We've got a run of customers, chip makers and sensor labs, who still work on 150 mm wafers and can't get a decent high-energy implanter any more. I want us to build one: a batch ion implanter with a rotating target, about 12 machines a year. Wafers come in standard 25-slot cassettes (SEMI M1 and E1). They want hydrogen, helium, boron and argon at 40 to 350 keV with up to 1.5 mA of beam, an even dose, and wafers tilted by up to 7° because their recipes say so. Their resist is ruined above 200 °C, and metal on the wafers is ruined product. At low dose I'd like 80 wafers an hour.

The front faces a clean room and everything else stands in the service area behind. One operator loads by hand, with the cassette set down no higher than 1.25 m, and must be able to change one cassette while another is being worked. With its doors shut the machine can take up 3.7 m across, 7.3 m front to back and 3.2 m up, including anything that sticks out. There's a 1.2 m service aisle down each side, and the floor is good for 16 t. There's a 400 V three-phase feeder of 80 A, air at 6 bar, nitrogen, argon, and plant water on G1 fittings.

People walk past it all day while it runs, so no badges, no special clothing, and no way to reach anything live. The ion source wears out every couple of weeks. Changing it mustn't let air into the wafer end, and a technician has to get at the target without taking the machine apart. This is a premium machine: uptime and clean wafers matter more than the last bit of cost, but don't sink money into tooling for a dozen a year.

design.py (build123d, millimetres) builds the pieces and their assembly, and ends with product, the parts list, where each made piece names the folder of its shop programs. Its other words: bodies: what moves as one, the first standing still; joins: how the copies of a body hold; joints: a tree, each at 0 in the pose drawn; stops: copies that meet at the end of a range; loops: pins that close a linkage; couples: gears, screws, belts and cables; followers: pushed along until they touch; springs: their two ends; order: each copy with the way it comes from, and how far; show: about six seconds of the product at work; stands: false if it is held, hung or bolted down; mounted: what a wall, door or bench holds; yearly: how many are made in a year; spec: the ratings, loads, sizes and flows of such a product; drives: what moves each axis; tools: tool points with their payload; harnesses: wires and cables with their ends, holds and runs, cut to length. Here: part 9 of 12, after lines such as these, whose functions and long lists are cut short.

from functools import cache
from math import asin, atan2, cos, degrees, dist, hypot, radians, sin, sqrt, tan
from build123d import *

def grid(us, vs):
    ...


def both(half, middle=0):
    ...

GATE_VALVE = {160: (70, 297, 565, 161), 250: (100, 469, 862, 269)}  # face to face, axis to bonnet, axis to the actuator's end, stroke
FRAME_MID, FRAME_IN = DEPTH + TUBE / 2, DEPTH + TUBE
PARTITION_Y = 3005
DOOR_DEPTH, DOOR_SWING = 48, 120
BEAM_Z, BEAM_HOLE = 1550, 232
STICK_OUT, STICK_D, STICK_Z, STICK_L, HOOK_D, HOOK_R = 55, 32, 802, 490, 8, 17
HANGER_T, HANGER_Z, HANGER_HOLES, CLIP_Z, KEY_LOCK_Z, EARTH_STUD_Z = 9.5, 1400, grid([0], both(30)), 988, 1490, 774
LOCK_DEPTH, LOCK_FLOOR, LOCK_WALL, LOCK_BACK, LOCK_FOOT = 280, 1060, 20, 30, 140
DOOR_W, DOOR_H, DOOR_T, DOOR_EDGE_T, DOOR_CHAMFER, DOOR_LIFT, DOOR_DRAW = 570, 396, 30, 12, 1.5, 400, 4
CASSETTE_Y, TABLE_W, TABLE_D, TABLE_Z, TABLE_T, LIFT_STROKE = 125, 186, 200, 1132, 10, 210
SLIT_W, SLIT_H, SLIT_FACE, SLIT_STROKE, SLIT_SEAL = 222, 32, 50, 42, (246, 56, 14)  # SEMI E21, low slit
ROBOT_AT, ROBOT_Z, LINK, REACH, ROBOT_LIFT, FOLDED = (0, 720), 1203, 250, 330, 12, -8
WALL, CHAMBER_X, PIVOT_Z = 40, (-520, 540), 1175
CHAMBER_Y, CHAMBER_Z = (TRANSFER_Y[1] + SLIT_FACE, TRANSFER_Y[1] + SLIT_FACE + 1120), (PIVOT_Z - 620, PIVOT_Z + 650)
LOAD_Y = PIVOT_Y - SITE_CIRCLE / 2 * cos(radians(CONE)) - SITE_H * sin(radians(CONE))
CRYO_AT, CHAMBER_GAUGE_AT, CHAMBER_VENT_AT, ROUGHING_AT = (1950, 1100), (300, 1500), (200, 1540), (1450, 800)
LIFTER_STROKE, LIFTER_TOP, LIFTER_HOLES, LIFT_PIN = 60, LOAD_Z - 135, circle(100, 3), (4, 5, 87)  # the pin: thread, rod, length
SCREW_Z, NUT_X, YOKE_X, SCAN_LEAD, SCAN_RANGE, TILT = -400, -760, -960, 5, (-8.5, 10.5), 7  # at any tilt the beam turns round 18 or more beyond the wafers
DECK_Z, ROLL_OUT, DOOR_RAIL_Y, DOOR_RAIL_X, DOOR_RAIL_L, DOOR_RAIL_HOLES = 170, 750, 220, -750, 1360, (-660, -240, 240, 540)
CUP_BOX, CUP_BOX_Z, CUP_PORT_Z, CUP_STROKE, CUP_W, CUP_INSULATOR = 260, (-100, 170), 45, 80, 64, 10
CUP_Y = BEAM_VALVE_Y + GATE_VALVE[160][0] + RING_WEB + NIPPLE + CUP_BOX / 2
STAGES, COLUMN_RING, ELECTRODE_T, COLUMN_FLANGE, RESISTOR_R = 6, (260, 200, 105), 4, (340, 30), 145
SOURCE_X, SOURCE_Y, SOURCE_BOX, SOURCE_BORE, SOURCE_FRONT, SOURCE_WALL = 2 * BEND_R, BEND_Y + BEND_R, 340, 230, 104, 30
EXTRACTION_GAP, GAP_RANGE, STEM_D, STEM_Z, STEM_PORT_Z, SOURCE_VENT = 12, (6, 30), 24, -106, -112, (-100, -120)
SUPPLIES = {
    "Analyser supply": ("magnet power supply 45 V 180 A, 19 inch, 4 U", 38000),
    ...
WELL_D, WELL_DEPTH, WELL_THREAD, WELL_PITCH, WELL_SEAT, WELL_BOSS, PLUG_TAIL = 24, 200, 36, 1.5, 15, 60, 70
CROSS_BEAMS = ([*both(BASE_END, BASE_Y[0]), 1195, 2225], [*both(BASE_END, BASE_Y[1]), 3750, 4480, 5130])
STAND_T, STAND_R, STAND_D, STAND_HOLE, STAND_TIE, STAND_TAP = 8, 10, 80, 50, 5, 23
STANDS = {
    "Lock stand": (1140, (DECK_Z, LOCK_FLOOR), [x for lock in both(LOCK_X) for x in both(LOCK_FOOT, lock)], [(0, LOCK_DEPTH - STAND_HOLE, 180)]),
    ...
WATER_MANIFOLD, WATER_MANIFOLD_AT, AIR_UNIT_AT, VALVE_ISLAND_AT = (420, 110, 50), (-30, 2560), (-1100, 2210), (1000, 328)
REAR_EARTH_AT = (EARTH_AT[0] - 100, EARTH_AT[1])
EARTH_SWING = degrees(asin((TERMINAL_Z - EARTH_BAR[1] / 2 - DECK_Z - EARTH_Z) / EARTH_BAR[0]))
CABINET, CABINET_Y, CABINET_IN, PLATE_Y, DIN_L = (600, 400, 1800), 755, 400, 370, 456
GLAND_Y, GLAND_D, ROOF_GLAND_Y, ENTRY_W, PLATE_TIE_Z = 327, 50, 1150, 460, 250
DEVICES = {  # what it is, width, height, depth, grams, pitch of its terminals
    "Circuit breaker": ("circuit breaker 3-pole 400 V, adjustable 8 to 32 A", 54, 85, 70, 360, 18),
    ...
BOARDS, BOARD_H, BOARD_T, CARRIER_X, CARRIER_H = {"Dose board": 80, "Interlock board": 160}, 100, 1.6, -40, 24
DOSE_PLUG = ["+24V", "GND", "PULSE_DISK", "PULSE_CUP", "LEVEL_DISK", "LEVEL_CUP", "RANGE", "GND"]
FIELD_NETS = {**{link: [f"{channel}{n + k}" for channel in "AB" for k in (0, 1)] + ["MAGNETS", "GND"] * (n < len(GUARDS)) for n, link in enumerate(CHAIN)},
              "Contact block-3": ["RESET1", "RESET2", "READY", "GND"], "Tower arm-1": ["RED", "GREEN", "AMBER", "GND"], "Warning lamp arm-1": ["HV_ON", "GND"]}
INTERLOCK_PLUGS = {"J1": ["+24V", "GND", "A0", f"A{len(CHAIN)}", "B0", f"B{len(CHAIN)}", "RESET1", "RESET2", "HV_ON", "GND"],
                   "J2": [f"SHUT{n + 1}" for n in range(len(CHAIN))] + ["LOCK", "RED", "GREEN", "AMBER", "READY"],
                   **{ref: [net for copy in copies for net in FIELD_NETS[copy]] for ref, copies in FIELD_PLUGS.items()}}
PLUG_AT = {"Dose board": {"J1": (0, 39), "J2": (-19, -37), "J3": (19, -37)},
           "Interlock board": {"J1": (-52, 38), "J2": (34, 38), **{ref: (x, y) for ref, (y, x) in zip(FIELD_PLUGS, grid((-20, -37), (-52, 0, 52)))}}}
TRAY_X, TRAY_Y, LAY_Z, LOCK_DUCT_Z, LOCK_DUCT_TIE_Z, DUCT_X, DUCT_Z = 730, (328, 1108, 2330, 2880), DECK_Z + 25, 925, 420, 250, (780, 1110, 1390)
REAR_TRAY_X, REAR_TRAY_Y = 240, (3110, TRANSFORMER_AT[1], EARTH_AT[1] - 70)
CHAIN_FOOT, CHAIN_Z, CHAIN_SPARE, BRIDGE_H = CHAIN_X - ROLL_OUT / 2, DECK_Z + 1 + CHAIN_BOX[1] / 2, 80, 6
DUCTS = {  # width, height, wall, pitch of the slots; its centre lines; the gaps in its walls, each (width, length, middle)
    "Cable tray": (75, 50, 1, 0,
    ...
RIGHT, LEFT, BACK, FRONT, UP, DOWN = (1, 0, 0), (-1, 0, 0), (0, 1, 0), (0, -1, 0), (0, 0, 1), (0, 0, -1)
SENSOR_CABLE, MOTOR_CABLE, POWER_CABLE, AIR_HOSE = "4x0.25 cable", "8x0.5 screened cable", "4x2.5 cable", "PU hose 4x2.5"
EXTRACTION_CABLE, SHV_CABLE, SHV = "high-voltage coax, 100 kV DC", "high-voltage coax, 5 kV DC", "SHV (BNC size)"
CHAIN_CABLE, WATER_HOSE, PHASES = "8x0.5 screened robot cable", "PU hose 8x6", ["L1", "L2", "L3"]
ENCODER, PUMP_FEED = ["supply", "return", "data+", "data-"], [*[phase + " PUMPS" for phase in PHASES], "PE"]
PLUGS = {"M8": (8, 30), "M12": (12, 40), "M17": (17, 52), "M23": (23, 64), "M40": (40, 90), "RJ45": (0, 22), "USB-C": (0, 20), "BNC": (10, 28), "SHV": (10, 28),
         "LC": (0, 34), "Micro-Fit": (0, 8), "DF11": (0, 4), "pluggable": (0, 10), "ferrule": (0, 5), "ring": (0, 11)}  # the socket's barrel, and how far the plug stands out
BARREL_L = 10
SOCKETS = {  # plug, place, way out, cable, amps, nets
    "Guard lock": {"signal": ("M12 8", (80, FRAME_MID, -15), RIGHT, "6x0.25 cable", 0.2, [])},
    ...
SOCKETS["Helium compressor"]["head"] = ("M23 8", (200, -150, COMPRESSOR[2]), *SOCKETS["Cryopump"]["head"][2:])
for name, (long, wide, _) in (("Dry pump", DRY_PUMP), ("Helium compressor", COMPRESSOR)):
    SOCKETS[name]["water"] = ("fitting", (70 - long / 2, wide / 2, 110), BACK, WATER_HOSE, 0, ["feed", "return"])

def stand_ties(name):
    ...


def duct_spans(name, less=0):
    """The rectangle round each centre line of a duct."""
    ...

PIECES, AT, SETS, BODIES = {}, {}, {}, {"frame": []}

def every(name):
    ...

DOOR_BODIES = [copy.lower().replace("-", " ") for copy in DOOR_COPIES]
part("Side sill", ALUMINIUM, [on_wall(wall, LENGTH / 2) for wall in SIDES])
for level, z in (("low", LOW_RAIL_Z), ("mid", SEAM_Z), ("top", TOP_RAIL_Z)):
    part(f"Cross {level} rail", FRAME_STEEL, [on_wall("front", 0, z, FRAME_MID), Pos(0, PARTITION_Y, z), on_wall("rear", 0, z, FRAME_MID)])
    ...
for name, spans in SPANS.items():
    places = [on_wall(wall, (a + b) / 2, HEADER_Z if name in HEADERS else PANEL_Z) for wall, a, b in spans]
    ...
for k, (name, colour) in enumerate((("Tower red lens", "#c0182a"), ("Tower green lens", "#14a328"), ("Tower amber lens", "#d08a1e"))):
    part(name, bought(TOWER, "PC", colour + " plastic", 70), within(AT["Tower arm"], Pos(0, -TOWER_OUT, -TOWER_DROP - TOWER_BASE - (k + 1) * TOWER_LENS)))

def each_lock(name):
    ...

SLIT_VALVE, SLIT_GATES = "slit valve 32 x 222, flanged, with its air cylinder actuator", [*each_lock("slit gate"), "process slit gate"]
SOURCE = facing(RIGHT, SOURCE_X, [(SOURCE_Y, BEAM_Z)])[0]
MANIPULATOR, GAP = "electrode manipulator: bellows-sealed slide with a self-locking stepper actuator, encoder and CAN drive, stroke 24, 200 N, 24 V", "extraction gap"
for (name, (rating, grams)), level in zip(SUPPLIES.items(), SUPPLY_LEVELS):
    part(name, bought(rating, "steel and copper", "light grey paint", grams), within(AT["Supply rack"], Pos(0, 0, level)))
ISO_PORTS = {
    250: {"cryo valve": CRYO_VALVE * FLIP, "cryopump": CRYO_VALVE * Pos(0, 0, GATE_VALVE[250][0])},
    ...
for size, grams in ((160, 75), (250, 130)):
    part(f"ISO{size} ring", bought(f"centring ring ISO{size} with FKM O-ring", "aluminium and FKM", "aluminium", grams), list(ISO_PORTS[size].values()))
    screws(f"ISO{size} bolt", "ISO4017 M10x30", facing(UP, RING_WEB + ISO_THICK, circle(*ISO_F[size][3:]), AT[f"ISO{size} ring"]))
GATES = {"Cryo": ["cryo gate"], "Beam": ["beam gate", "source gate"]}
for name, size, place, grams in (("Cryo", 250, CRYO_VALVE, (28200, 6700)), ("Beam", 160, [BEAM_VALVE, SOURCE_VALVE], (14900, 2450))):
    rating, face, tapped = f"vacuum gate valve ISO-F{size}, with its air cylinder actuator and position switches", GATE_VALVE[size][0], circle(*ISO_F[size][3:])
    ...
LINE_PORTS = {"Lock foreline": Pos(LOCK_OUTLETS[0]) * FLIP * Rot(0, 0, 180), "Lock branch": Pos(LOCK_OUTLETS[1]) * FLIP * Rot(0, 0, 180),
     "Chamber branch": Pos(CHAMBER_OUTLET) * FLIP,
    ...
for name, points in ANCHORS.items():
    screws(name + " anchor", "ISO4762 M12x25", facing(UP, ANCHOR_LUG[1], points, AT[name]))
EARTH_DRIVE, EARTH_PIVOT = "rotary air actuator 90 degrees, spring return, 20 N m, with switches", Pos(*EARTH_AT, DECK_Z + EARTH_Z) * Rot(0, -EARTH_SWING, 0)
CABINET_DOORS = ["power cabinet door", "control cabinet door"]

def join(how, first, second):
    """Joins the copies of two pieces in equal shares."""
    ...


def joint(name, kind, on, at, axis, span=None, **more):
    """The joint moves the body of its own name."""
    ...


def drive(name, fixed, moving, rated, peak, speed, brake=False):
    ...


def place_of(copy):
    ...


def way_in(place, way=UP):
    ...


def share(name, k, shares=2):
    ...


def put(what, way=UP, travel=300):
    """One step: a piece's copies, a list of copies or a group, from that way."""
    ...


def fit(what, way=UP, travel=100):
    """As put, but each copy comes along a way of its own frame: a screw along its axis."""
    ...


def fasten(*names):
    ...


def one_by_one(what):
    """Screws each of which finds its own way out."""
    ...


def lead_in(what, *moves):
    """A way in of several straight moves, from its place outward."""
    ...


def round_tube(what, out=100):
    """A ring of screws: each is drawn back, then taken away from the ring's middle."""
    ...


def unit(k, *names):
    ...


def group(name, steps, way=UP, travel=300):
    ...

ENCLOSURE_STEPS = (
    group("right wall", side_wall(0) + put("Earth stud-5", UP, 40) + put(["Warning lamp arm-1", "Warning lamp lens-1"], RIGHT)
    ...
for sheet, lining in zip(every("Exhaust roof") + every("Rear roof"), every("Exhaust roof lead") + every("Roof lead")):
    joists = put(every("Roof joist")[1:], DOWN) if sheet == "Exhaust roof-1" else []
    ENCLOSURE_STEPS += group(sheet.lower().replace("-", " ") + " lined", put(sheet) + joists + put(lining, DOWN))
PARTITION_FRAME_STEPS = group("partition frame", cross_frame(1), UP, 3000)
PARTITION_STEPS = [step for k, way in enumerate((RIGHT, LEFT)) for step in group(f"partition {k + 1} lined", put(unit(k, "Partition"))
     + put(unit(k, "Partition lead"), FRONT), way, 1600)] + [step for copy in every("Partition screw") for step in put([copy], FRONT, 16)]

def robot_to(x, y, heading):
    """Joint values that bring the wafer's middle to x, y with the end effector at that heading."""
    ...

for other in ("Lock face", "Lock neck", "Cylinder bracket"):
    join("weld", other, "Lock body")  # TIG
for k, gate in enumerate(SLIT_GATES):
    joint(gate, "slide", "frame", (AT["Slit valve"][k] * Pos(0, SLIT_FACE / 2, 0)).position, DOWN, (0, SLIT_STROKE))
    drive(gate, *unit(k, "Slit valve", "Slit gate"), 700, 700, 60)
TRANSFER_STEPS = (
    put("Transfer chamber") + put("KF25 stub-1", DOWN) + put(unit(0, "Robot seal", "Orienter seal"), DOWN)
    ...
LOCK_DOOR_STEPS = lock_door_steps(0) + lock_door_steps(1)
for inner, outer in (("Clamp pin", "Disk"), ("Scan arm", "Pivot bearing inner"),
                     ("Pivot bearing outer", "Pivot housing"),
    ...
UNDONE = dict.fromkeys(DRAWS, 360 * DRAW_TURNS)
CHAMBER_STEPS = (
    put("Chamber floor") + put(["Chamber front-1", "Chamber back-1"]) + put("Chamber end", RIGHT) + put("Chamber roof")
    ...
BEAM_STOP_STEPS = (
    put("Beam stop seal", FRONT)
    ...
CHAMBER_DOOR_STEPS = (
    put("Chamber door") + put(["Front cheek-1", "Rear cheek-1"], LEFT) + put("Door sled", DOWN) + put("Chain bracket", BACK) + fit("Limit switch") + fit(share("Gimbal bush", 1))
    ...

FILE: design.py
# ---- Beam line ----
def lens_steps(k):
    """Four quadrants with their coils close round the tube."""
    steps = []
    for n in range(4 * k, 4 * k + 4):
        outward = way_in(AT["Lens coil"][n], RIGHT)
        steps += group(f"lens quarter {n + 1}", put(unit(n, "Lens quadrant")) + fit(unit(n, "Lens coil"), LEFT, 150), outward)
    return steps + one_by_one(share("Lens screw", k))


for first, second in (("Shower housing", "Chamber back"), ("Lens tube", "Cup housing"), ("Lens flange", "Lens tube")):
    join("weld", first, second)
join("glue", "Lens coil", "Lens quadrant")
join("glue", "Electron trap", "Lens flange")
COLUMN_PLATES = ["Column flange-1", *every("Column electrode"), "Column flange-2"]
join("glue", "Column ring", COLUMN_PLATES[:-1])  # bonded hot in a jig
join("glue", "Column ring", COLUMN_PLATES[1:])
joint("flag cup", "slide", "frame", AT["Cup cylinder"][0].position, UP, (0, CUP_STROKE))
drive("flag cup", "Cup cylinder-1", "Cup rod-1", 410, 410, 200)
DRIFT_STEPS = put(COLUMN_PLATES[-1]) + put("Drift tube", BACK) + put("Drift bellows", BACK)
COLUMN_STEPS = ([step for k in range(STAGES) for step in put(COLUMN_PLATES[k], BACK) + put(unit(k, "Column ring", "Grading resistor"), BACK)]
                + group("slit tube", DRIFT_STEPS, BACK) + put("Mass slit", BACK) + fasten("Mass slit screw"))
LENS_STEPS = (
    put("Cup housing") + put("Nipple 160-2", FRONT) + put("KF25 stub-4", LEFT) + put("Lens tube", BACK) + put("Lens flange", BACK) + put("Electron trap", BACK)
    + fit("Trap feedthrough") + put("Cup seal") + put("Vent valve-4")
    + group("cup drive", put(unit(0, "Cup cylinder", "Cup rod")) + put("Flag cup insulator", DOWN)) + fasten("Cup cylinder screw")
    + [{"group": "flag", "steps": put("Flag cup") + fit("Flag cup magnet")}] + lead_in("@flag", (0, 0, -11), (0, -300, 0)) + fit("Cup feedthrough")
    + lens_steps(0) + lens_steps(1))
# ---- Terminal ----
for first, second in (("Corona hoop", ["Terminal deck-1", "Terminal roof-1"]), ("Terminal roof", "Front shell"), ("Guide half-1", "Guide half-2"),
     ("Guide half", "Guide flange-1"), ("Guide half", "Guide flange-2"), ("Guide half", "Guide cooler"), (["Drift bellows-1", "Column flange-2"], "Drift tube"),
     ("Gas box", every("Gas box plate") + ["Bottle rack-1"]), ("Gas line", "Gas manifold")):
    join("weld", first, second)
for line, fittings in (("Gas pigtail", "Gas bottle"), ("Gas pigtail", "Flow controller"), ("Gas manifold", "Flow controller"), ("Gas line", "Gas union")):
    join("weld", line, fittings)  # to the gland only: the nut that is drawn with the fitting frees a bottle, a stick or the source
join("press", "Hatch nut", "Terminal hatch")
join("press", "Gas cover nut", "Gas box")
join("glue", "Analyser coil", "Analyser yoke")  # potted
join("glue", "Source coil", "Source yoke")
join("glue", "Exhaust duct", "Gas box plate-2")
join("rests", "Gas bottle", "Gas box plate-1")
join("rests", "Guide liner", "Guide half-1")
joint(GAP, "slide", "frame", (SOURCE * Pos(0, SOURCE_BOX / 2 + 130, STEM_Z)).position, LEFT, [gap - EXTRACTION_GAP for gap in GAP_RANGE])
drive(GAP, "Manipulator-1", "Manipulator stem-1", 200, 300, 2)
for name in ("Cathode", "Repeller", "Filament"):
    join("clamp", name + " clamp", name)


def magnet_half(k, inward):
    return put(unit(k, "Analyser yoke")) + put(unit(k, "Analyser pole", "Analyser coil"), inward) + fasten(share("Pole bolt", k))


GUIDE_STEPS = put("Guide half-1") + put("Guide liner") + put("Guide half-2") + fit("Guide flange", DOWN) + put("Guide cooler")
ANALYSER_STEPS = magnet_half(0, UP) + put("Analyser leg") + group("beam guide", GUIDE_STEPS) + group("upper magnet half", magnet_half(1, DOWN)) + fasten("Leg bolt")
SOURCE_STEPS = (
    put("Source body") + put(every("Source feedthrough") + ["Gas union-1"], RIGHT) + put("Arc post", LEFT) + put("Arc chamber", LEFT) + fasten("Arc chamber screw")
    + lead_in("Repeller", (0, 0, 25), (-100, 0, 0)) + put("Repeller clamp", DOWN) + fasten("Repeller jaw screw")
    + group("cathode set", put("Cathode clamp") + put("Cathode", DOWN) + fasten("Cathode jaw screw"))
    + group("filament set", put("Filament") + put("Filament clamp") + fasten("Filament jaw screw")) + fasten("Source clamp screw") + put("Arc slit", LEFT)
    + fasten("Arc slit screw", "Arc return screw") + put(unit(1, "Bushing seal"), LEFT))
SOURCE_CHAMBER_STEPS = (
    put("Source chamber") + put("KF25 stub-3", FRONT) + put("Vent valve-5") + put("Manipulator seal") + put(unit(0, "Manipulator", "Manipulator stem"))
    + round_tube("Manipulator screw", 30)
    + group("extraction electrodes", put("Electrode mount") + put("Ground electrode", RIGHT) + fasten(share("Electrode screw", 0)) + put("Electrode standoff", RIGHT)
    + put("Suppression electrode", RIGHT) + fasten(share("Electrode screw", 1)), RIGHT)
    + fasten("Electrode mount screw") + fit("Suppression feedthrough")
    + group("source magnet", put("Source yoke") + fit("Source coil", DOWN), FRONT, 500) + fasten("Source yoke screw")
    + put(unit(0, "Bushing seal"), RIGHT) + put("Source bushing", RIGHT) + fasten("Bushing screw") + group("ion source", SOURCE_STEPS, RIGHT) + fasten("Source screw"))
GAS_BOX_STEPS = (
    put("Gas box plate-1") + put("Gas box") + put("Bottle rack", UP, 700) + fit("Gas cover nut", UP, 20) + put("Gas controller", UP, 800) + fasten("Gas controller screw")
    + group("gas panel", put("Gas manifold") + put("Flow controller", DOWN) + put("Gas pigtail", DOWN), UP, 500) + fasten("Flow controller screw"))
SOURCE_SUPPLY_STEPS = put("Source transformer", UP, 1200) + fasten("Source transformer screw") + put("Source supply", UP, 900) + fasten("Source supply screw")
RACK_STEPS = (put("Supply rack") + put("Rack screw", UP, 100) + put(unit(0, *SUPPLIES), LEFT, 600) + lead_in("Extraction plug-1", (WELL_DEPTH + 90, 0, 0), (0, 180, 0), (0, 0, 1200))
              + put("Extraction plug-2", LEFT, WELL_DEPTH + 40) + fasten("Supply screw"))
# ---- Bases, vacuum and services ----
def flanged(size, port, steps, way, out=100):
    """The centring ring, then what the steps bring against it, then the bolts."""
    k = list(ISO_PORTS[size]).index(port)
    return put(unit(k, f"ISO{size} ring"), way, 20) + steps + round_tube(share(f"ISO{size} bolt", k, len(ISO_PORTS[size])), out)


def on_ring(size, k, what, travel=30):
    return fit(unit(k, f"KF{size} ring"), UP, travel) + fit(what, UP, travel)


def close_clamps(small, large, *others):
    """The hinged clamps KF25 and KF40 of these numbers are swung round their flanges."""
    return [{"put": [every("KF25 clamp")[k] for k in small] + [every("KF40 clamp")[k] for k in large] + list(others), "in_place": "opened"}]


def stand_screws(name, down=160, out=90):
    """They come in through the stand's window."""
    return [step for k, at in enumerate(AT[name]) for step in lead_in(share(name + " screw", k, len(AT[name])), (0, 0, -down), way_in(at, (0, -out, 0)))]


def line_steps(name, way=DOWN):
    k = list(LINE_PORTS).index(name)
    return fit(unit(7 + k, "KF40 ring"), UP, 10) + group(name.lower() + " with bellows", put(name) + fit(unit(k, "Foreline bellows"), DOWN), way, 20)


def base_steps(k, plate, stands):
    crosses = every("Cross beam")[:len(CROSS_BEAMS[0])] if k == 0 else every("Cross beam")[len(CROSS_BEAMS[0]):]
    uprights = [copy for name in stands for copy in every(name)]
    for beam in share("Base beam", k):
        join("weld", crosses, beam)
    join("weld", share("Base beam", k) + crosses + uprights, plate)
    return put(plate) + put(share("Base beam", k), DOWN) + put(crosses, DOWN) + put(uprights)


def cabinet_steps(n, outward, outer_door):
    joint(CABINET_DOORS[n], "hinge", "frame", (AT["Cabinet"][n] * Pos(CABINET[0] / 2 - 8, -12, 45)).position, UP, (0, 90), holds_by="hand",
         after={outer_door: DOOR_SWING})
    devices = [copy for name in (*DEVICES, "Main breaker", "Board carrier") for copy in every(name) if place_of(copy).position.X * outward[0] > 0]
    join("snap", devices, unit(n, "Cabinet"))
    return (put(unit(n, "Cabinet")) + put(share("Cabinet screw", n), UP, 100) + put(devices + unit(n, "Wiring duct"), outward, 500)
            + put(unit(n, "Cable grommet"), UP, 50))


for first, second in (("Nipple 250", "Chamber end"), ("Nipple 160", ["Shower housing-1", "Cup housing-1"]),
     ("KF25 stub", ["Transfer chamber-1", "Chamber roof-1", "Source chamber-1", "Cup housing-1"]),
                      ("KF40 stub", ["Chamber end-1", "Shower housing-1", "Shower housing-1"]), ("Foreline bellows", unit(0, *LINE_PORTS)),
                      ("Lock foreline", unit(0, "Lock branch", "Main foreline")), ("Main foreline", unit(0, "Chamber branch", "Transfer branch", "Pump branch", "Cryo branch"))):
    join("weld", first, second)
join("clamp", "KF25 clamp", "KF25 stub")
join("clamp", "KF25 clamp", "Vacuum gauge")
join("clamp", "KF40 clamp", every("Lock neck") + every("KF40 stub") + ["Dry pump-2", "Turbopump-3"] + every("Angle valve")
     + ["Turbopump-1", "Turbopump-2", "Dry pump-1", "Cryopump-1"])
join("clamp", "KF40 clamp", every("Angle valve") + every("Plasma gun") + 2 * every("Source foreline") + every("Foreline bellows"))
join("clamp", "Pipe stand", ["Lock foreline-1", "Main foreline-1", "Main foreline-1"])
join("glue", "Wiring duct", "Cabinet")
join("weld", "Chain bracket", "Rear cheek")
join("snap", unit(0, *BOARDS), "Board carrier")
for name, size in (("Cryo", 250), ("Beam", 160)):
    for k, gate in enumerate(GATES[name]):
        joint(gate, "slide", "frame", (AT[name + " valve"][k] * Pos(0, 0, GATE_VALVE[size][0] / 2)).position, UP, (0, GATE_VALVE[size][3]))
        drive(gate, *unit(k, name + " valve", name + " gate"), 1100, 1100, 100)
joint("earthing bar", "hinge", "frame", EARTH_PIVOT.position, BACK, (0, round(EARTH_SWING)))
drive("earthing bar", "Earthing actuator-1", "Earthing actuator output-1", 20, 20, 60)

# ---- The order of the whole ----
ORDER = (
    put("Levelling wedge") + group("front base", base_steps(0, "Front deck", ("Lock stand", "Transfer stand", "Chamber stand", "Cup stand")))
    + group("rear base", base_steps(1, "Rear deck", ["Lens stand"])) + fasten("Wedge bolt") + PARTITION_FRAME_STEPS
    + put(unit(0, "Earthing actuator", "Earthing actuator output")) + fasten("Earthing actuator screw") + put("Earthing bar", FRONT) + fasten("Earthing bar screw")
    + put(unit(0, "Cable tray", "Rear tray"), UP, 1500) + fasten("Tray screw") + put(["Earth stud-3", *every("Rear earth stud")])
    # The terminal, round the analyser as the datum
    + put("Post insulator") + group("terminal floor", put("Terminal deck") + put("Corona hoop-1", DOWN) + put("Corona hoop-2", DOWN)) + fasten("Terminal deck screw")
    + put("Terminal tray") + fasten("Terminal tray screw")
    + put("Analyser stand") + one_by_one("Analyser foot screw") + group("analyser", ANALYSER_STEPS) + stand_screws("Analyser stand")
    + flanged(160, "source", group("source unit", SOURCE_CHAMBER_STEPS, RIGHT), RIGHT)
    + flanged(160, "source pump", [{"group": "source pumps", "steps": put("Dry pump-2") + on_ring(40, 5, "Source foreline") + put("KF40 ring-7") + put("Turbopump-3")}]
              + lead_in("@source pumps", (0, 60, 0), (0, 0, 1000)), BACK)
    + fasten(share("Dry pump anchor", 1)) + on_ring(25, 2, "Vacuum gauge-3") + close_clamps([2], [5, 6])
    + SOURCE_SUPPLY_STEPS + put("Gas box insulator") + group("gas cabinet", GAS_BOX_STEPS, UP, 900) + one_by_one("Gas box screw") + lead_in("Gas line", (30, 0, 0), (0, 0, 600))
    + flanged(160, "guide", put(unit(1, "Beam valve", "Beam gate"), FRONT), FRONT)
    + RACK_STEPS + put("Gas bottle", RIGHT) + put("Gas box plate-2") + lead_in("Gas box cover", (0, -60, 0), (300, 0, 0)) + fasten("Gas cover screw")
    + put("Front shell", FRONT) + put("Rear shell", BACK)
    + fasten("Shell screw") + put(["Cable grommet-4", *every("Terminal stud")], FRONT)
    # The beam line, from the terminal forward
    + flanged(160, "bellows", group("column", COLUMN_STEPS, FRONT, 250), FRONT, 220)
    + flanged(160, "lens", [{"group": "lens and cup", "steps": LENS_STEPS}] + lead_in("@lens and cup", (0, -10, 0), (0, 0, 150)), FRONT) + stand_screws("Lens stand")
    + stand_screws("Cup stand")
    + group("terminal top", put("Terminal roof") + put("Corona hoop-3") + put("Corona hoop-4")) + put("Exhaust duct", UP, 1200)
    + put("Isolation transformer-1") + put("Isolation transformer-2") + put("Multiplier") + [step for k in range(3) for step in round_tube(share("Stack screw", k, 3))]
    + flanged(160, "beam pump", put("Turbopump-2", RIGHT), RIGHT, 60) + PARTITION_STEPS + flanged(160, "cup", put(unit(0, "Beam valve", "Beam gate"), FRONT), FRONT)
    # The end station and the wafers' way
    + put(every("Door rail") + every("Door carriage") + every("Clamp carriage")) + fasten("Door rail screw")
    + flanged(160, "shower", group("process chamber", CHAMBER_STEPS, FRONT, 10), FRONT) + stand_screws("Chamber stand")
    + flanged(250, "cryo valve", put(unit(0, "Cryo valve", "Cryo gate"), RIGHT), RIGHT) + flanged(250, "cryopump", put("Cryopump", RIGHT), RIGHT)
    + group("disk and door", CHAMBER_DOOR_STEPS, LEFT, 1200) + put("Shoulder screw", UP, 50) + fasten("Draw screw") + put("Door buffer")
    + [{"put": every("Drag chain"), "in_place": "opened"}]
    + put("Drag chain end", UP, 60) + [step for copy in every("Chain screw") for step in put([copy], UP, 60)]
    + put("Lock duct", UP, 1500) + put("Lock duct screw", BACK, 60)
    + [{"group": "wafer handler", "steps": TRANSFER_STEPS + flanged(160, "transfer pump", put("Turbopump-1", DOWN), DOWN)}]
    + lead_in("@wafer handler", (0, -5, 0), (0, 0, 1400))
    + one_by_one(share("Slit valve bolt", 2, 3)) + stand_screws("Transfer stand") + stand_screws("Lock stand", 260, 115) + BEAM_STOP_STEPS
    + on_ring(25, 0, "Vacuum gauge-1", 150) + on_ring(25, 1, "Vacuum gauge-2") + on_ring(25, 3, "Vacuum gauge-4") + put("Vent valve-3")

    + [step for k, copy in enumerate(every("Angle valve") + every("Plasma gun")) for step in on_ring(40, k, copy, 30 if k < 3 else 100)] + close_clamps([0, 1, 3], range(5))
    # Services and enclosure
    + line_steps("Lock branch") + line_steps("Chamber branch") + line_steps("Transfer branch", RIGHT) + line_steps("Main foreline") + line_steps("Lock foreline")
    + put("Helium compressor", RIGHT, 900) + put("Water manifold", LEFT, 900) + put(["Dry pump-1", "Water unit-1", "Air unit-1", "Valve island-1"])
    + one_by_one("Water manifold screw") + fasten("Air unit screw", share("Dry pump anchor", 0), "Helium compressor anchor", "Water unit anchor")
    + line_steps("Pump branch", UP) + line_steps("Cryo branch", BACK) + close_clamps([], range(7, 14), *every("Pipe stand"))
    + cabinet_steps(0, LEFT, "power door 1") + cabinet_steps(1, RIGHT, "service door 1") + put("Dose board", RIGHT, 500) + put("Interlock board", RIGHT, 500)
    + [step for k, way in enumerate((RIGHT, LEFT)) for step in group(f"hatch {k + 1}", put(unit(k, "Terminal hatch")) + fit(share("Hatch nut", k)), way)]
    + fasten("Hatch screw", "Upper hatch screw") + ENCLOSURE_STEPS + put("Cable grommet-3", UP, 50) + LOCK_DOOR_STEPS)


def at_both_locks(name, value):
    return dict.fromkeys(each_lock(name), value)


ROBOT_HOME = dict.fromkeys(("robot shoulder", "robot elbow", "robot wrist"), 0)
SERVICE_DOORS = [door for door in DOOR_BODIES if door.startswith("station")] + ["source door 1"]
SHOW = [
    {"move": at_both_locks("lock door", DOOR_LIFT), "seconds": 1},
    {"move": {**at_both_locks("door clamp", DOOR_DRAW), **at_both_locks("cassette lift", LIFT_STROKE)}, "seconds": 0.5},
    {"move": {**dict.fromkeys(SLIT_GATES, SLIT_STROKE), "robot shoulder": 55, "orienter": 360, "cryo gate": GATE_VALVE[250][3]}, "seconds": 0.9},
    {"move": {"robot shoulder": 0, "robot lift": ROBOT_LIFT, "pin lifter": LIFTER_STROKE}, "seconds": 0.9},
    {"move": robot_to(0, LOAD_Y, 90), "seconds": 1},
    {"move": ROBOT_HOME, "seconds": 1},
    {"move": {"pin lifter": 0, "robot lift": 0, **dict.fromkeys(SLIT_GATES, 0)}, "seconds": 0.3},
    {"move": {"pivot": 90 + TILT, **dict.fromkeys(GATES["Beam"], GATE_VALVE[160][3]), GAP: 10, "earthing bar": round(EARTH_SWING)}, "seconds": 0.6},
    {"move": {"spin": 360, "scan": SCAN_RANGE[1], "flag cup": CUP_STROKE}, "seconds": 0.5, "steady": True},
    {"move": {"spin": 1080, "scan": SCAN_RANGE[0]}, "seconds": 1, "steady": True},
    {"move": {"spin": 1440, "scan": 0, "flag cup": 0}, "seconds": 0.5, "steady": True},
    {"move": {"beam gate": 0, "source gate": 0, "cryo gate": 0, "earthing bar": 0, **at_both_locks("door clamp", 0), **at_both_locks("cassette lift", 0)}, "seconds": 0.3},
    {"move": {**at_both_locks("lock door", 0), **dict.fromkeys(SERVICE_DOORS, 90), **UNDONE}, "seconds": 1},
    {"move": {"chamber door": ROLL_OUT, "terminal door 1": 90}, "seconds": 0.8},
]


# ---- Harnesses: how they are drawn ----
LOOMS, DRESSED_TO = [], 6  # a thicker cable springs back
THICK = {SENSOR_CABLE: 4.8, "4x0.25 screened cable": 5.3, "6x0.25 cable": 5.6, MOTOR_CABLE: 8.1, "8x0.75 cable": 8.5, "3x2.5 cable": 8.5,
         POWER_CABLE: 9.6, "5x35 cable": 30.6, "USB cable": 4.5, "Cat6": 5.5, AIR_HOSE: 4, "PU hose 6x4": 6, "PU hose 10x7": 10,
         CHAIN_CABLE: 8.1, "10x0.5 screened robot cable": 9.4, "4x6 cable": 13.4, "AWG26 PTFE": 0.9, "4x0.25 robot cable": 4.8, "2x2.5 cable": 8.3,
         "5x6 cable": 14.8, SHV_CABLE: 5, "fibre": 3, WATER_HOSE: 8, "rubber hose 20x13": 20, "rubber hose 33x25": 33, "PTFE hose 28x24": 28,
         "stainless hose 19x13": 19, "4 mm2": 4.2, "4 mm2 silicone": 4.8, "50 mm2 silicone": 11.6, EXTRACTION_CABLE: 15,
         "0.5 mm2": 1.7, "0.75 mm2": 2, "1.5 mm2": 2.7, "2.5 mm2": 3.3, "6 mm2": 4.8, "10 mm2": 6.1}
PIN_COLOURS = ("brown", "white", "blue", "black", "grey", "pink", "violet", "orange", "red", "yellow")
NET_COLOURS = {"L1": "brown", "L2": "black", "L3": "grey", "N": "blue", "PE": "green-yellow"}


class Spot:
    """A corner of a harness or, with an entry, an end, a hold or a fork. off: the way from a hold's seat to the bundle."""

    def __init__(self, at, entry=None, off=(0, 0, 0), pin=1):
        self.seat, self.entry, self.off, self.pin = Vector(at), entry, Vector(off), pin
        self.at, self.before, self.fill, self.key = self.seat + self.off * 8, None, 0, None

    def upstream(self):
        return [self] + (self.before.upstream() if self.before else [])

    def pins(self, count):
        self.pin += count
        return [str(k) for k in range(self.pin - count, self.pin)]

    def leaves(self, further=0):
        """Where the free length begins, or a point so much further on."""
        way = Vector((self.entry or {}).get("out", (0, 0, 0)))
        return self.at + way * (PLUGS.get((self.entry or {}).get("by", "pluggable").split()[0], (0, 0))[1] + further)


def spots(copy, *points):
    return [(place_of(copy) * Pos(point)).position for point in points]


def end(copy, by, at, out, row=None, first=1, **more):
    place = place_of(copy)
    return Spot(*spots(copy, at), {"on": copy, "by": by, "out": way_in(place, out), "row": way_in(place, row or (BACK if out[0] else RIGHT)), **more}, pin=first)


def socket(copy, which="signal", nets=None, **more):
    """The end at a unit's socket; it knows the cable that the unit takes."""
    plug, at, out, kind, amps, own = SOCKETS[copy.rpartition("-")[0]][which]
    mouth = Vector(at) + Vector(out) * BARREL_L * bool(PLUGS.get(plug.split()[0], [0])[0])
    spot = end(copy, plug, mouth, out, **({"pitch": 10} if plug == "fitting" else {"keyed": "labels"} if plug != "lead" else {}), **more)
    spot.takes = (kind, nets or [net and (net if net.isupper() else f"{copy} {net}") for net in own], amps)
    return spot


def tapped_port(copy, at, out, bore, row=None):
    """The end at a hose fitting that is screwed into a port."""
    spot = end(copy, "fitting", Vector(at) + Vector(RIGHT if out[2] else UP) * (bore / 2 - 2), out, row)
    spot.entry["pins"] = {"1": [round(v, 2) for v in spots(copy, at)[0]]}
    return spot


def terminals(copy, side, first, count, depth=None, **more):
    """So many terminals in the top (UP) or bottom (DOWN) of a rail device."""
    _, wide, high, deep, _, pitch = DEVICES[copy.rpartition("-")[0]]
    return end(copy, "ferrule", (pitch * (first - 1 + count / 2) - wide / 2, -(depth or 0.7 * deep + 2), side[2] * high / 2), side, first=first, pitch=pitch, **more)

def board_plug(name, ref):
    return Spot(*spots(name + "-1", (*PLUG_AT[name][ref], BOARD_T + 10)),
                {"board": name + "-1", "ref": ref, "out": way_in(AT[name][0]), "fitted_in_place": True, "keyed": "coding pins"})


def tie(copy, at, off, along):
    return Spot(at, {"tie": copy, "along": along}, off)


def own_tie(copy, at, off, along):
    return tie(copy, *spots(copy, at), way_in(place_of(copy), off), way_in(place_of(copy), along))


def pad(copy, at, off, along, **more):
    """A self-adhesive tie mount."""
    return Spot(at, {"by": "glue", "on": copy, "along": along, **more}, off)


@cache
def duct_boxes():
    return [(copy, [sorted(pair) for pair in zip(*spots(copy, *zip(*spans, (0, DUCTS[name][1]))))])
            for name in DUCTS for copy in every(name) for spans in duct_spans(name)]


def laid_as(line, bend):
    """The duct that holds most of a line, if any does, and the line's length round its corners."""
    legs = [b - a for a, b in zip(line, line[1:])]
    steps = [tuple(a + leg * (k / leg.length)) for a, leg in zip(line, legs) for k in range(0, round(leg.length), 20)]
    inside = [next((copy for copy, box in duct_boxes() if all(low <= v <= high for v, (low, high) in zip(step, box))), None) for step in steps]
    turns = [radians(a.get_angle(b)) for a, b in zip(legs, legs[1:])]
    return (next((copy for copy in set(inside) if inside.count(copy) > 0.6 * len(inside)), None),
            round(sum(leg.length for leg in legs) - sum(bend * (2 * tan(turn / 2) - turn) for turn in turns)) + 1)


class Loom:
    """A harness, drawn from its root. A way is a row of corners (x, y, z), places (x, y) on the cable tray, holds and an end.
    It branches off where it leaves what is laid already, so the longest way comes first."""

    def __init__(self, name, root, after="Interlock board-1", lane=0, bend=35, level=LAY_Z, cover=None):
        self.name, self.root, self.after, self.lane, self.bend, self.level, self.cover = name, root, after, lane, bend, level, cover
        self.spots, self.wires, self.cables, self.springy = [], [], [], set()
        self.add(root, None)
        LOOMS.append(self)

    def add(self, spot, before):
        spot.before = before
        if spot.entry:
            spot.key = f"{'x' if 'out' in spot.entry else 'h'}{1 + sum(bool(s.entry) and ('out' in s.entry) == ('out' in spot.entry) for s in self.spots)}"
        self.spots.append(spot)
        return spot

    def leg_at(self, point):
        """The spot that ends the leg on which a point lies."""
        for spot in self.spots[1:]:
            leg, to = spot.at - spot.before.at, point - spot.before.at
            if 0 < to.dot(leg) / leg.length < leg.length + 1 and to.cross(leg).length / leg.length < 9:
                return spot

    def fork(self, point, toward):
        after = self.leg_at(point)
        before, along = after.before, (after.at - after.before.at).normalized()
        room = (point - before.at).dot(along)
        if before.entry and room < 3 * self.bend:
            return before
        backward = (toward - point).dot(along) < -0.3 * (toward - point).length
        after.before = self.add(Spot(before.at + along * (room + (1.2 if backward else -1.2) * self.bend), {"along": along}), before)
        return after.before

    def lay(self, *way):
        way = [p if isinstance(p, Spot) else Spot((p[0] + self.lane, p[1] + self.lane, self.level) if len(tuple(p)) == 2 else p) for p in way]
        while len(way) > 1 and self.leg_at(way[1].at):
            way.pop(0)
        laid = self.leg_at(way[0].at)
        goes_on = laid and (way[0].entry or (laid.at - way[0].at).length < 1 and all(spot.before is not laid for spot in self.spots))
        last = self.root if not laid else laid if goes_on else self.fork(way[0].at, way[1].at)
        for spot in way[bool(laid and way[0].entry):]:
            for plug, other in ((last, spot), (spot, last)):
                if "out" in (plug.entry or {}) and (other.at - plug.at).cross(Vector(plug.entry["out"])).length > (3 if self.bend < 80 else 15):
                    last = self.add(Spot(plug.leaves(1.2 * self.bend)), last)
            if (spot.at - last.at).length > 0.1:
                last = self.add(spot, last)
        return last

    def fill(self, first, second, kind, count=1):
        a, b = first.upstream(), second.upstream()
        for spot in [s for s in a + b if s not in a or s not in b] + [s for s in a if s in b][:1]:
            spot.fill += count * THICK[kind] ** 2
            if any(word in kind for word in ("hose", "robot", "fibre")) or THICK[kind] > DRESSED_TO:
                self.springy.add(spot)

    def wire(self, second, size, nets, amps, first=None, sheath=None):
        first = first or self.root
        self.fill(first, second, size, len(nets))
        for k, (net, a, b) in enumerate(zip(nets, first.pins(len(nets)), second.pins(len(nets)))):
            colour = sheath or NET_COLOURS.get(net.split()[0], PIN_COLOURS[k % 7] if "PTFE" in size else "white" if net == "GND" else "blue")
            self.wires.append([net, f"{first.key}.{a}", f"{second.key}.{b}", f"{size} {colour}", amps * (net != "PE")])

    def cable(self, second, kind, nets, amps, first=None):
        first = first or self.root
        cores = [[net, *first.pins(1), pin, "blue" if "hose" in kind else NET_COLOURS.get(net.split()[0], PIN_COLOURS[k]), amps * (net != "PE")]
                 for k, (net, pin) in enumerate(zip(nets, second.pins(len(nets)))) if net]
        for own in [[core] for core in cores] if "hose" in kind else [cores]:
            self.fill(first, second, kind)
            self.cables.append({"kind": kind, "d": THICK[kind], "from": first.key, "to": second.key, **({"cores": own} if own else {"amps": amps})})

    def feed(self, *way, first=None):
        """Lays the way to a socket, and the cable that it takes."""
        self.cable(self.lay(*way), *way[-1].takes, first)

    def series(self, ends, kind, name, amps=0, first=None, last=None):
        """From the first end through each of the others, and back to it; from last, if the way leaves the final unit by another end."""
        first = first or self.root
        for k, (a, b) in enumerate(zip([first, *ends[:-1], last or ends[-1]], [*ends, first]), 1):
            (self.cable if "hose" in kind else self.wire)(b, kind, [f"{name} {k}"], amps, a)

    def harness(self):
        plain = lambda vector: [round(v, 2) + 0.0 for v in vector]
        stations, entries, runs = [spot for spot in self.spots if spot.entry], {"ends": {}, "holds": {}}, []
        for spot in stations:
            spot.at = spot.seat + spot.off * (0.6 * sqrt(spot.fill) + 0.5)
            entry = {word: plain(value) if word in ("out", "row", "along") else value for word, value in spot.entry.items() if word not in ("free", "chain")}
            entries["ends" if "out" in entry else "holds"][spot.key] = entry if "board" in entry else {**entry, "at": plain(spot.at)}
        for spot in stations[1:]:
            way = spot.upstream()
            start = next(s for s in way[1:] if s.entry)
            points = [s.at for s in way[way.index(start) - 1:0:-1]]
            duct, length = laid_as([start.leaves(), *points, spot.leaves()], self.bend)
            via = [start.key, *map(plain, points), spot.key]
            if "chain" in spot.entry:
                runs.append({"via": [start.key, spot.entry["chain"], spot.key], "chain": True})
            elif "free" in spot.entry or not duct and {start, spot} <= self.springy:
                runs.append({"via": [via[0], spot.entry.get("free", length), *via[1:]]})
            else:
                runs.append({"via": via, **({"in": duct} if duct else {"dressed": True})})
            runs[-1].update({"cover": self.cover} if self.cover and not duct else {})
        return {"name": self.name, "after": self.after, **entries, "runs": runs, "wires": self.wires, "cables": self.cables}


def through_duct(name, first, second, bend=14, depth=None):
    """The harness between two ends in a cabinet: through the nearest slots, and round by the nearer upright."""
    cabinet = f"Cabinet-{1 + (first.at.X > 0)}"
    y, halves = PLATE_Y - (depth or 22 + 8 * (len(LOOMS) % 4)), []
    for spot in (first, second):
        own, up = (place_of(cabinet).inverse() * Pos(spot.leaves(1.2 * bend))).position, round(spot.entry["out"][2]) or -1
        slot, level = DUCTS["Wiring duct"][3] * round(own.X / DUCTS["Wiring duct"][3]), up * min(up * z for z in DUCT_Z if up * z > up * own.Z)
        halves.append([(own.X, own.Y, own.Z - 30)] * round(abs(spot.entry["out"][0])) + [(slot, y, level - 28 * up), (slot, y, level)])
    (a, _, low), (b, _, high) = (half[-1] for half in halves)
    loom = Loom(name, first, bend=bend)
    loom.lay(*spots(cabinet, *halves[0], *[(DUCT_X if a + b > 0 else -DUCT_X, y, z) for z in (low, high) if low != high], *halves[1][::-1]), second)
    return loom


def link(first, second, size, nets, amps):
    """Single wires in a cabinet. An end may be given as (device, side, first terminal)."""
    first, second = (spot if isinstance(spot, Spot) else terminals(*spot, len(nets)) for spot in (first, second))
    through_duct(f"{nets[0]} to {second.entry.get('on') or second.entry['board']}", first, second).wire(second, size, nets, amps)


def cabinet_entry(n, x, lane=0):
    """From the tie on a cabinet's plate down, and out of its back into the tray."""
    copy = f"Cabinet-{n}"
    low = spots(copy, (x, PLATE_Y - 20, LAY_Z - DECK_Z))[0]
    return [own_tie(copy, (x, PLATE_Y, PLATE_TIE_Z), FRONT, DOWN), low, (both(TRAY_X)[n - 1] + lane, low.Y, LAY_Z)]


def through_partition(lane):
    x = REAR_TRAY_X + lane
    return [(REAR_TRAY_X, TRAY_Y[3]), (x, PARTITION_Y, LAY_Z), tie("Rear tray-1", (x, REAR_TRAY_Y[0], ON_BRIDGE), UP, BACK)]


def climb(copy, side, lane=0, ties=2):
    """From the tray up the outside of a stand's flange and, below its top, round the flange's edge."""
    name = copy.rpartition("-")[0]
    half, levels = side * STANDS[name][0] / 2, stand_ties(name)[:ties]
    way = [own_tie(copy, (half, STAND_TIE, z), (side, 0, 0), UP) for z in levels]
    if name == "Cup stand":
        return [(way[0].at.X + 20 * side, TRAY_Y[3] + lane, LAY_Z), way[0].at - (0, 0, 60), *way]
    tray = min(TRAY_Y, key=lambda y: abs(y - way[0].at.Y))
    return [(way[0].at.X, tray + lane, LAY_Z), way[0].at - (0, 0, 50), *way,
            *spots(copy, (half + 8 * side, STAND_TIE, levels[-1] + 50), (half + 14 * side, STAND_TIE + 75, levels[-1] + 105))]


# ---- Supplies and loads ----
# 400 V three-phase, 54 A, through the roof to the 80 A main breaker, and from it to four breakers:
#   1, 17 A: dry pump 1.9 kW, helium compressor 5 kW, water unit 1.1 kW, two turbopumps 0.42 kW on L1 and L2
#   2, 10 A, by contactor 1: the servo drives of spin 1 kW, pivot 1 kW and scan 0.75 kW, with their brakes
#   3, 30 A, by contactor 2: multiplier 2 kW; the isolation transformers, and from them the rack's three supplies, the source transformer, dry pump and turbopump, 16 kW
#      analyser 45 V 180 A, two coils in series; source magnet 30 A; suppression 2 kV; extraction 80 kV 25 mA, by a screened cable for 100 kV
#      the source transformer lifts 400 V, 4 A to the source's potential, for the source supply: filament 170 A, cathode and arc 8 A
#      the rack's 24 V supply and fibre node serve its supplies, the pumps' signals, the gauge, the vent valve, the source valve's switches and the manipulator
#      the source supply's 24 V feeds the gas controller, and it four gas sticks and four bottle valves; the multiplier's -4 kV feeds the electron trap
#   4, 10 A: the control supply; three 40 V supplies: 15 A for each lens, its four coils in series, and, set to 30 V, 10 A for the two plasma guns
# 48 V, 10 A: three axis drives (cassette lifts and orienter; robot lift and shoulder; elbow and wrist)
# 24 V, 16 A, by fuse terminals: computer and monitor; safety relay and interlock board; the controller, and from it gauges, valves and switches
# The compressor feeds the cryopump's head. The beam stop's and the flag cup's currents go by coax to the dose board
# Water at 6 bar, in six loops from the manifold: disk; beam stop; compressor and dry pump; analyser coils and guide; source and its dry pump; flag cup
# The safety relay reads the guard locks, key locks, stop button and key switch in two channels; it drops both contactors, the axis drives' torque and the valves' supply


def phases(circuit):
    return [f"{phase} {circuit}" for phase in PHASES]


def main_terminals(x):
    return end("Main breaker-1", "ferrule", (x, -30, -80.5), DOWN, first=4 + (x + 120) // 10, pitch=10)


ON_BRIDGE = DECK_Z + DUCTS["Cable tray"][2] + BRIDGE_H
DC_24, DC_48, BUS = ["+24V", "GND"], ["+48V", "GND"], ["CAN_H", "CAN_L", "+24V", "GND"]
CONTACTOR_NETS = [[f"K{n}", "GND", f"MIRROR{n}", f"MIRROR{n + 1}"] for n in (1, 2)]

# The power cabinet
GROMMETS = [Spot(*spots(copy, (0, 0, 4)), {"by": copy, "along": UP}) for copy in every("Cable grommet")]
mains = Loom("Mains", end("Main breaker-1", "ferrule", (0, GLAND_Y - PLATE_Y, 80.5), UP, pitch=20), bend=150)
mains.cable(mains.lay(GROMMETS[0], GROMMETS[0].at + (0, 0, 150), GROMMETS[2].at - (0, 0, 150), end("Cable grommet-3", "open", (0, 0, 14), DOWN, after="Cable grommet-3")),
            "5x35 cable", [*phases("MAINS"), "N", "PE"], 54)
for n, (circuit, amps) in enumerate((("PUMPS", 16), ("SERVO", 6), ("HV", 28), ("DC", 4)), 1):
    link(main_terminals(40 * n - 140), (f"Circuit breaker-{n}", UP, 1), "10 mm2", PHASES, amps)
link(main_terminals(100), ("Terminal row-1", UP, 14), "10 mm2", ["N", "PE"], 4)
link(("Circuit breaker-1", DOWN, 1), ("Terminal row-1", UP, 1), "2.5 mm2", phases("PUMPS"), 16)
for n, (circuit, size, amps, first) in enumerate((("SERVO", "2.5 mm2", 6, 1), ("HV", "10 mm2", 28, 24)), 1):
    link((f"Circuit breaker-{n + 1}", DOWN, 1), (f"Contactor-{n}", UP, 1), size, phases(circuit + " LINE"), amps)
    link((f"Contactor-{n}", DOWN, 1), ("Terminal row-2", UP, first), size, phases(circuit), amps)
    link(end(f"Contactor-{n}", "ferrule", (15, -70, -DEVICES["Contactor"][2] / 2), DOWN, first=7, pitch=6), ("Terminal row-2", UP, 5 + 4 * n), "0.75 mm2",
         CONTACTOR_NETS[n - 1], 0.5)
link(("Circuit breaker-4", DOWN, 1), ("Control supply-1", UP, 1), "1.5 mm2", phases("DC"), 4)
for a, b in zip(["Control supply-1"] + every("Beam line supply"), every("Beam line supply")):
    link((a, UP, 7), (b, UP, 1), "1.5 mm2", phases("DC"), 3)
link(("Control supply-1", DOWN, 6), ("Terminal row-2", UP, 5), "2.5 mm2", DC_24 + DC_48, 10)

# The control cabinet
link(("Terminal row-3", UP, 17), ("Servo drive-3", UP, 6), "2.5 mm2", [*phases("SERVO"), "PE"], 6)
link(("Terminal row-3", UP, 23), ("Axis drive-3", UP, 10), "1.5 mm2", DC_48, 10)
for n in (3, 2):
    link((f"Servo drive-{n}", UP, 1), (f"Servo drive-{n - 1}", UP, 6), "2.5 mm2", [*phases("SERVO"), "PE"], 4)
    link((f"Axis drive-{n}", UP, 1), (f"Axis drive-{n - 1}", UP, 10), "1.5 mm2", DC_48, 7)
TORQUE_OFF = [("Terminal row-3", UP, 1)] + [end(copy, "ferrule", (x, -7.5 - DEVICES["Axis drive"][3], -28), FRONT, first=first, pitch=3.5)
                                            for copy in every("Axis drive") for x, first in ((-18, 12), (-4, 15))]
for a, b in zip(TORQUE_OFF[::2], TORQUE_OFF[1::2]):
    link(a, b, "0.5 mm2", ["K1", "K2", "GND"], 0.1)
BUS_NODES = [("Controller-1", UP, 5)] + [(copy, *at) for name, *both_ends in (("Servo drive", (DOWN, 1), (DOWN, 6)), ("Axis drive", (UP, 4), (DOWN, 8)))
                                         for copy in every(name) for at in both_ends]
for a, b in zip(BUS_NODES[::2], BUS_NODES[1::2]):
    link(a, b, "0.5 mm2", BUS, 1)
for first, device, amps in ((21, ("Controller-1", UP, 50), 4), (12, ("Computer-1", DOWN, 5), 4), (6, ("Safety relay-1", DOWN, 10), 2.5)):
    link(("Terminal row-3", UP, first), device, "1.5 mm2", DC_24, amps)
link(("Terminal row-3", UP, 25), ("Safety relay-1", DOWN, 1), "0.75 mm2", sum(CONTACTOR_NETS, []), 0.5)
link(("Safety relay-1", UP, 1), board_plug("Interlock board", "J1"), "0.75 mm2", INTERLOCK_PLUGS["J1"], 2)
link(("Controller-1", UP, 28), board_plug("Interlock board", "J2"), "0.5 mm2", INTERLOCK_PLUGS["J2"], 0.05)
link(("Controller-1", UP, 15), board_plug("Dose board", "J1"), "0.5 mm2", DOSE_PLUG, 0.1)
ETHERNET = [end("Controller-1", "RJ45", (105, -35, DEVICES["Controller"][2] / 2), UP), end("Computer-1", "RJ45", (-DEVICES["Computer"][1] / 2, -35, 0), LEFT)]
through_duct("Ethernet", *ETHERNET, 20, 35).cable(ETHERNET[1], "Cat6", [], 0.1)

# From cabinet to cabinet, to the frame and to the pumps
between = Loom("Cabinet link", terminals("Terminal row-2", DOWN, 1, 16), lane=20, bend=45)
FAR_END = between.lay(*cabinet_entry(1, 60, 20), *grid(both(TRAY_X), [TRAY_Y[1]]), *cabinet_entry(2, 200, 20)[::-1], terminals("Terminal row-3", DOWN, 17, 16))
for kind, nets, amps in ((POWER_CABLE, [*phases("SERVO"), "PE"], 6), (POWER_CABLE, DC_24 + DC_48, 10), ("8x0.75 cable", sum(CONTACTOR_NETS, []), 0.5)):
    between.cable(FAR_END, kind, nets, amps)


def earth_ring(n, out, **more):
    return end(f"Earth stud-{n}", "ring M5", (0, 0, 8), out, UP, **more)


earths = Loom("Frame earths", terminals("Terminal row-1", DOWN, 27, 2, after="Interlock board-1"), "Earth stud-4", bend=25)
earths.wire(earths.lay(*cabinet_entry(1, -40), (-TRAY_X, TRAY_Y[0]), (-830, TRAY_Y[0]), (-830, FRAME_MID), earth_ring(4, LEFT)), "10 mm2", ["PE"], 0)
earths.wire(earths.lay((-815, TRAY_Y[0]), earth_ring(3, RIGHT)), "10 mm2", ["PE"], 0)
earths = Loom("High-voltage room earth", terminals("Terminal row-1", DOWN, 30, 1), lane=-10, bend=25)
earths.wire(earths.lay(*cabinet_entry(1, -20, -10), *grid(both(TRAY_X), [TRAY_Y[1]]), (TRAY_X, TRAY_Y[3]), *through_partition(-10), (REAR_TRAY_X, REAR_TRAY_Y[2]),
                       (-260, REAR_TRAY_Y[2]), (-270, REAR_EARTH_AT[1], DECK_Z + 8), earth_ring(7, LEFT)), "10 mm2", ["PE"], 0)
braid = Loom("Earthing bar strap", end("Earth stud-7", "ring M5", (0, 0, 12), FRONT, UP), "Earth stud-7", bend=25)
braid.wire(braid.lay(*spots("Earthing actuator-1", (-100, -70, 70)), end(every("Earthing bar screw")[1], "ring M6", (0, 0, 0), BACK, UP, free=260)),
           "4 mm2 silicone", ["PE"], 0)
# A stick's lead is 3 m long, twice the way round the open door to the terminal. It hangs behind the stick, in two turns over the hanger
HANK_X, HANK_Y, HANK_Z = 29, (29, 42.5), (50, HANGER_Z + 16 - STICK_Z)
HANK = [(HANK_X - 9, 35, z) for z in (STICK_L - 40, HANK_Z[0] + 15)] + [
    (side * HANK_X, y, z) for y, low in zip(HANK_Y, (HANK_Z[0] + 15, HANK_Z[0])) for side, z in ((-1, low), (-1, HANK_Z[1]), (1, HANK_Z[1]), (1, HANK_Z[0]))]
for n, hook in enumerate(every("Stick hook"), 1):
    strap = Loom(f"Earthing stick {n}", end(hook, "solder", (0, HOOK_D / 2, STICK_L + 20), BACK), "@right wall", bend=15)
    strap.wire(strap.lay(*spots(hook, *HANK), earth_ring(n, BACK)), "6 mm2", ["PE"], 0, sheath="grey")


def to_pumps(loom, which, *way):
    """By that way to the tray on the right, and on to the water unit, the dry pump, the compressor and two turbopumps."""
    water, pump, compressor = (socket(name + "-1", which) for name in ("Water unit", "Dry pump", "Helium compressor"))
    loom.feed(*way, (TRAY_X, TRAY_Y[2]), (water.at.X - loom.lane, TRAY_Y[2]), (water.at.X, TRAY_Y[2] + loom.lane, water.at.Z), water)
    for plug in (pump, compressor):
        corner = plug.leaves(60)
        loom.feed((TRAY_X, corner.Y - 160), (TRAY_X + 10, corner.Y - 80, LAY_Z + 70), corner, plug)
    turbo = socket("Turbopump-2", which, [PUMP_FEED[1], "N", "PE"] * (which == "power"))
    loom.feed(*grid([TRAY_X], TRAY_Y[2:]), *climb("Cup stand-1", 1, loom.lane, 4), (160, CUP_Y, 1330), (turbo.leaves(60).X, turbo.at.Y, 1440), turbo.leaves(60), turbo)
    loom.feed(*way[-1:] * (which == "signal"), *climb("Transfer stand-2", 1, loom.lane), socket("Turbopump-1", which))


to_pumps(Loom("Pump supplies", terminals("Terminal row-1", DOWN, 1, 18), lane=-20, bend=40), "power", *cabinet_entry(1, -140, -20), *grid(both(TRAY_X), [TRAY_Y[1]]))
services = Loom("Service signals", terminals("Controller-1", DOWN, 9, 59, 48), bend=25)
to_pumps(services, "signal", *cabinet_entry(2, -60), (TRAY_X, TRAY_Y[1]))
services.feed((AIR_UNIT_AT[0] + 50, TRAY_Y[2]), (AIR_UNIT_AT[0] + 50, TRAY_Y[2], DECK_Z + 195), socket("Air unit-1"))
services.feed((545, TRAY_Y[1]), *climb("Transfer stand-1", -1), socket("Signal feedthrough-1"))


def to_chamber_valves(loom, which):
    """To the valves and cylinders of the process chamber and the beam line, and to the earthing bar's actuator."""
    slit, angle, lifter, cryo, beam, cup, earthing = (socket(copy, which) for copy in (
        "Slit valve-3", "Angle valve-3", "Lifter cylinder-1", "Cryo valve-1", "Beam valve-1", "Cup cylinder-1", "Earthing actuator-1"))
    loom.feed(*grid([TRAY_X], TRAY_Y[1:]), *through_partition(loom.lane), (REAR_TRAY_X, REAR_TRAY_Y[2]), (-260, REAR_TRAY_Y[2]),
              (loom.lane - 260, earthing.at.Y, earthing.at.Z), earthing)
    loom.feed((TRAY_X, angle.at.Y - loom.lane), angle)
    loom.feed((TRAY_X, TRAY_Y[1]), (-60, TRAY_Y[1]), (-60, TRAY_Y[1], lifter.at.Z), lifter)
    loom.feed((slit.at.X - loom.lane, TRAY_Y[1]), *[pad("Chamber front-1", (slit.at.X, CHAMBER_Y[0], z), FRONT, UP) for z in (620, 860)], slit)
    y = CRYO_AT[0] - 230 + 2 * loom.lane
    loom.feed((TRAY_X, y), (TRAY_X, y, 480), *[pad("Chamber end-1", (CHAMBER_X[1], y, z), RIGHT, UP) for z in (680, 950, 1220, 1490)],
              (CHAMBER_X[1] + 8, y, cryo.at.Z), (cryo.at.X, y, cryo.at.Z), cryo)
    up = [*climb("Cup stand-1", -1, loom.lane, 4), (-160, CUP_Y, BEAM_Z - 80),
          pad("Cup housing-1", (-CUP_BOX / 2, CUP_Y + loom.lane, BEAM_Z + 60), LEFT, UP, after="@lens and cup"), (-CUP_BOX / 2 - 8, CUP_Y, 1800)]
    loom.feed((REAR_TRAY_X, TRAY_Y[3]), *up, beam)
    loom.feed(up[-1], cup)


def into_lock_duct(lane):
    return [(lane, LOCK_DEPTH + 40, LAY_Z), (lane, LOCK_DEPTH + 18, 300), tie("Lock duct-1", (lane, LOCK_DEPTH + DUCTS["Lock duct"][2], LOCK_DUCT_TIE_Z), BACK, UP)]


def to_lock_valves(loom, which):
    """From the cross of the lock duct to the angle valves, door cylinders and slit valves."""
    y, z, pitch = LOCK_DEPTH + SOCKETS["Slit valve"][which][1][1], LOCK_DUCT_Z + loom.lane / 2, DUCTS["Lock duct"][3]
    plugs = [socket(copy, which) for copy in every("Angle valve")[:2] + every("Door cylinder") + every("Slit valve")[:2]]
    for plug in sorted(plugs, key=lambda spot: -abs(spot.at.X)):
        valve = "Angle" in plug.entry["on"]
        x = pitch * round((place_of(plug.entry["on"]).position.X - 186 if valve else plug.at.X) / pitch)
        corner = [(x, y, LOCK_FLOOR + 50)] if valve else [pad("Lock duct-1", (x, LOCK_DEPTH + 36, LOCK_DUCT_Z - 39), FRONT, DOWN), (x, y, plug.at.Z)][which != "air":] * (plug.at.Z < z)
        loom.feed((loom.lane, y, z), (x, y, z), *corner, plug)


to_chamber_valves(services, "signal")
services.feed((REAR_TRAY_X, REAR_TRAY_Y[1] - 45), (REAR_TRAY_X + 45, REAR_TRAY_Y[1]), (450, REAR_TRAY_Y[1]), socket("Multiplier-1"))
END_WAY = (CHAMBER_X[1] + 8, CRYO_AT[0] - 230)
services.feed((*END_WAY, 1590), pad("Chamber end-1", (CHAMBER_X[1], END_WAY[1], 1760), RIGHT, UP), (*END_WAY, CHAMBER_Z[1] + 30),
              pad("Chamber roof-1", (400, END_WAY[1], CHAMBER_Z[1]), UP, LEFT), (CHAMBER_GAUGE_AT[0], END_WAY[1], CHAMBER_Z[1] + 8),
              (CHAMBER_GAUGE_AT[0], CHAMBER_GAUGE_AT[1] + 90, CHAMBER_Z[1] + 215), socket("Vacuum gauge-2"))
locks = Loom("Lock signals", terminals("Controller-1", DOWN, 1, 45, 22), lane=-20, bend=25)
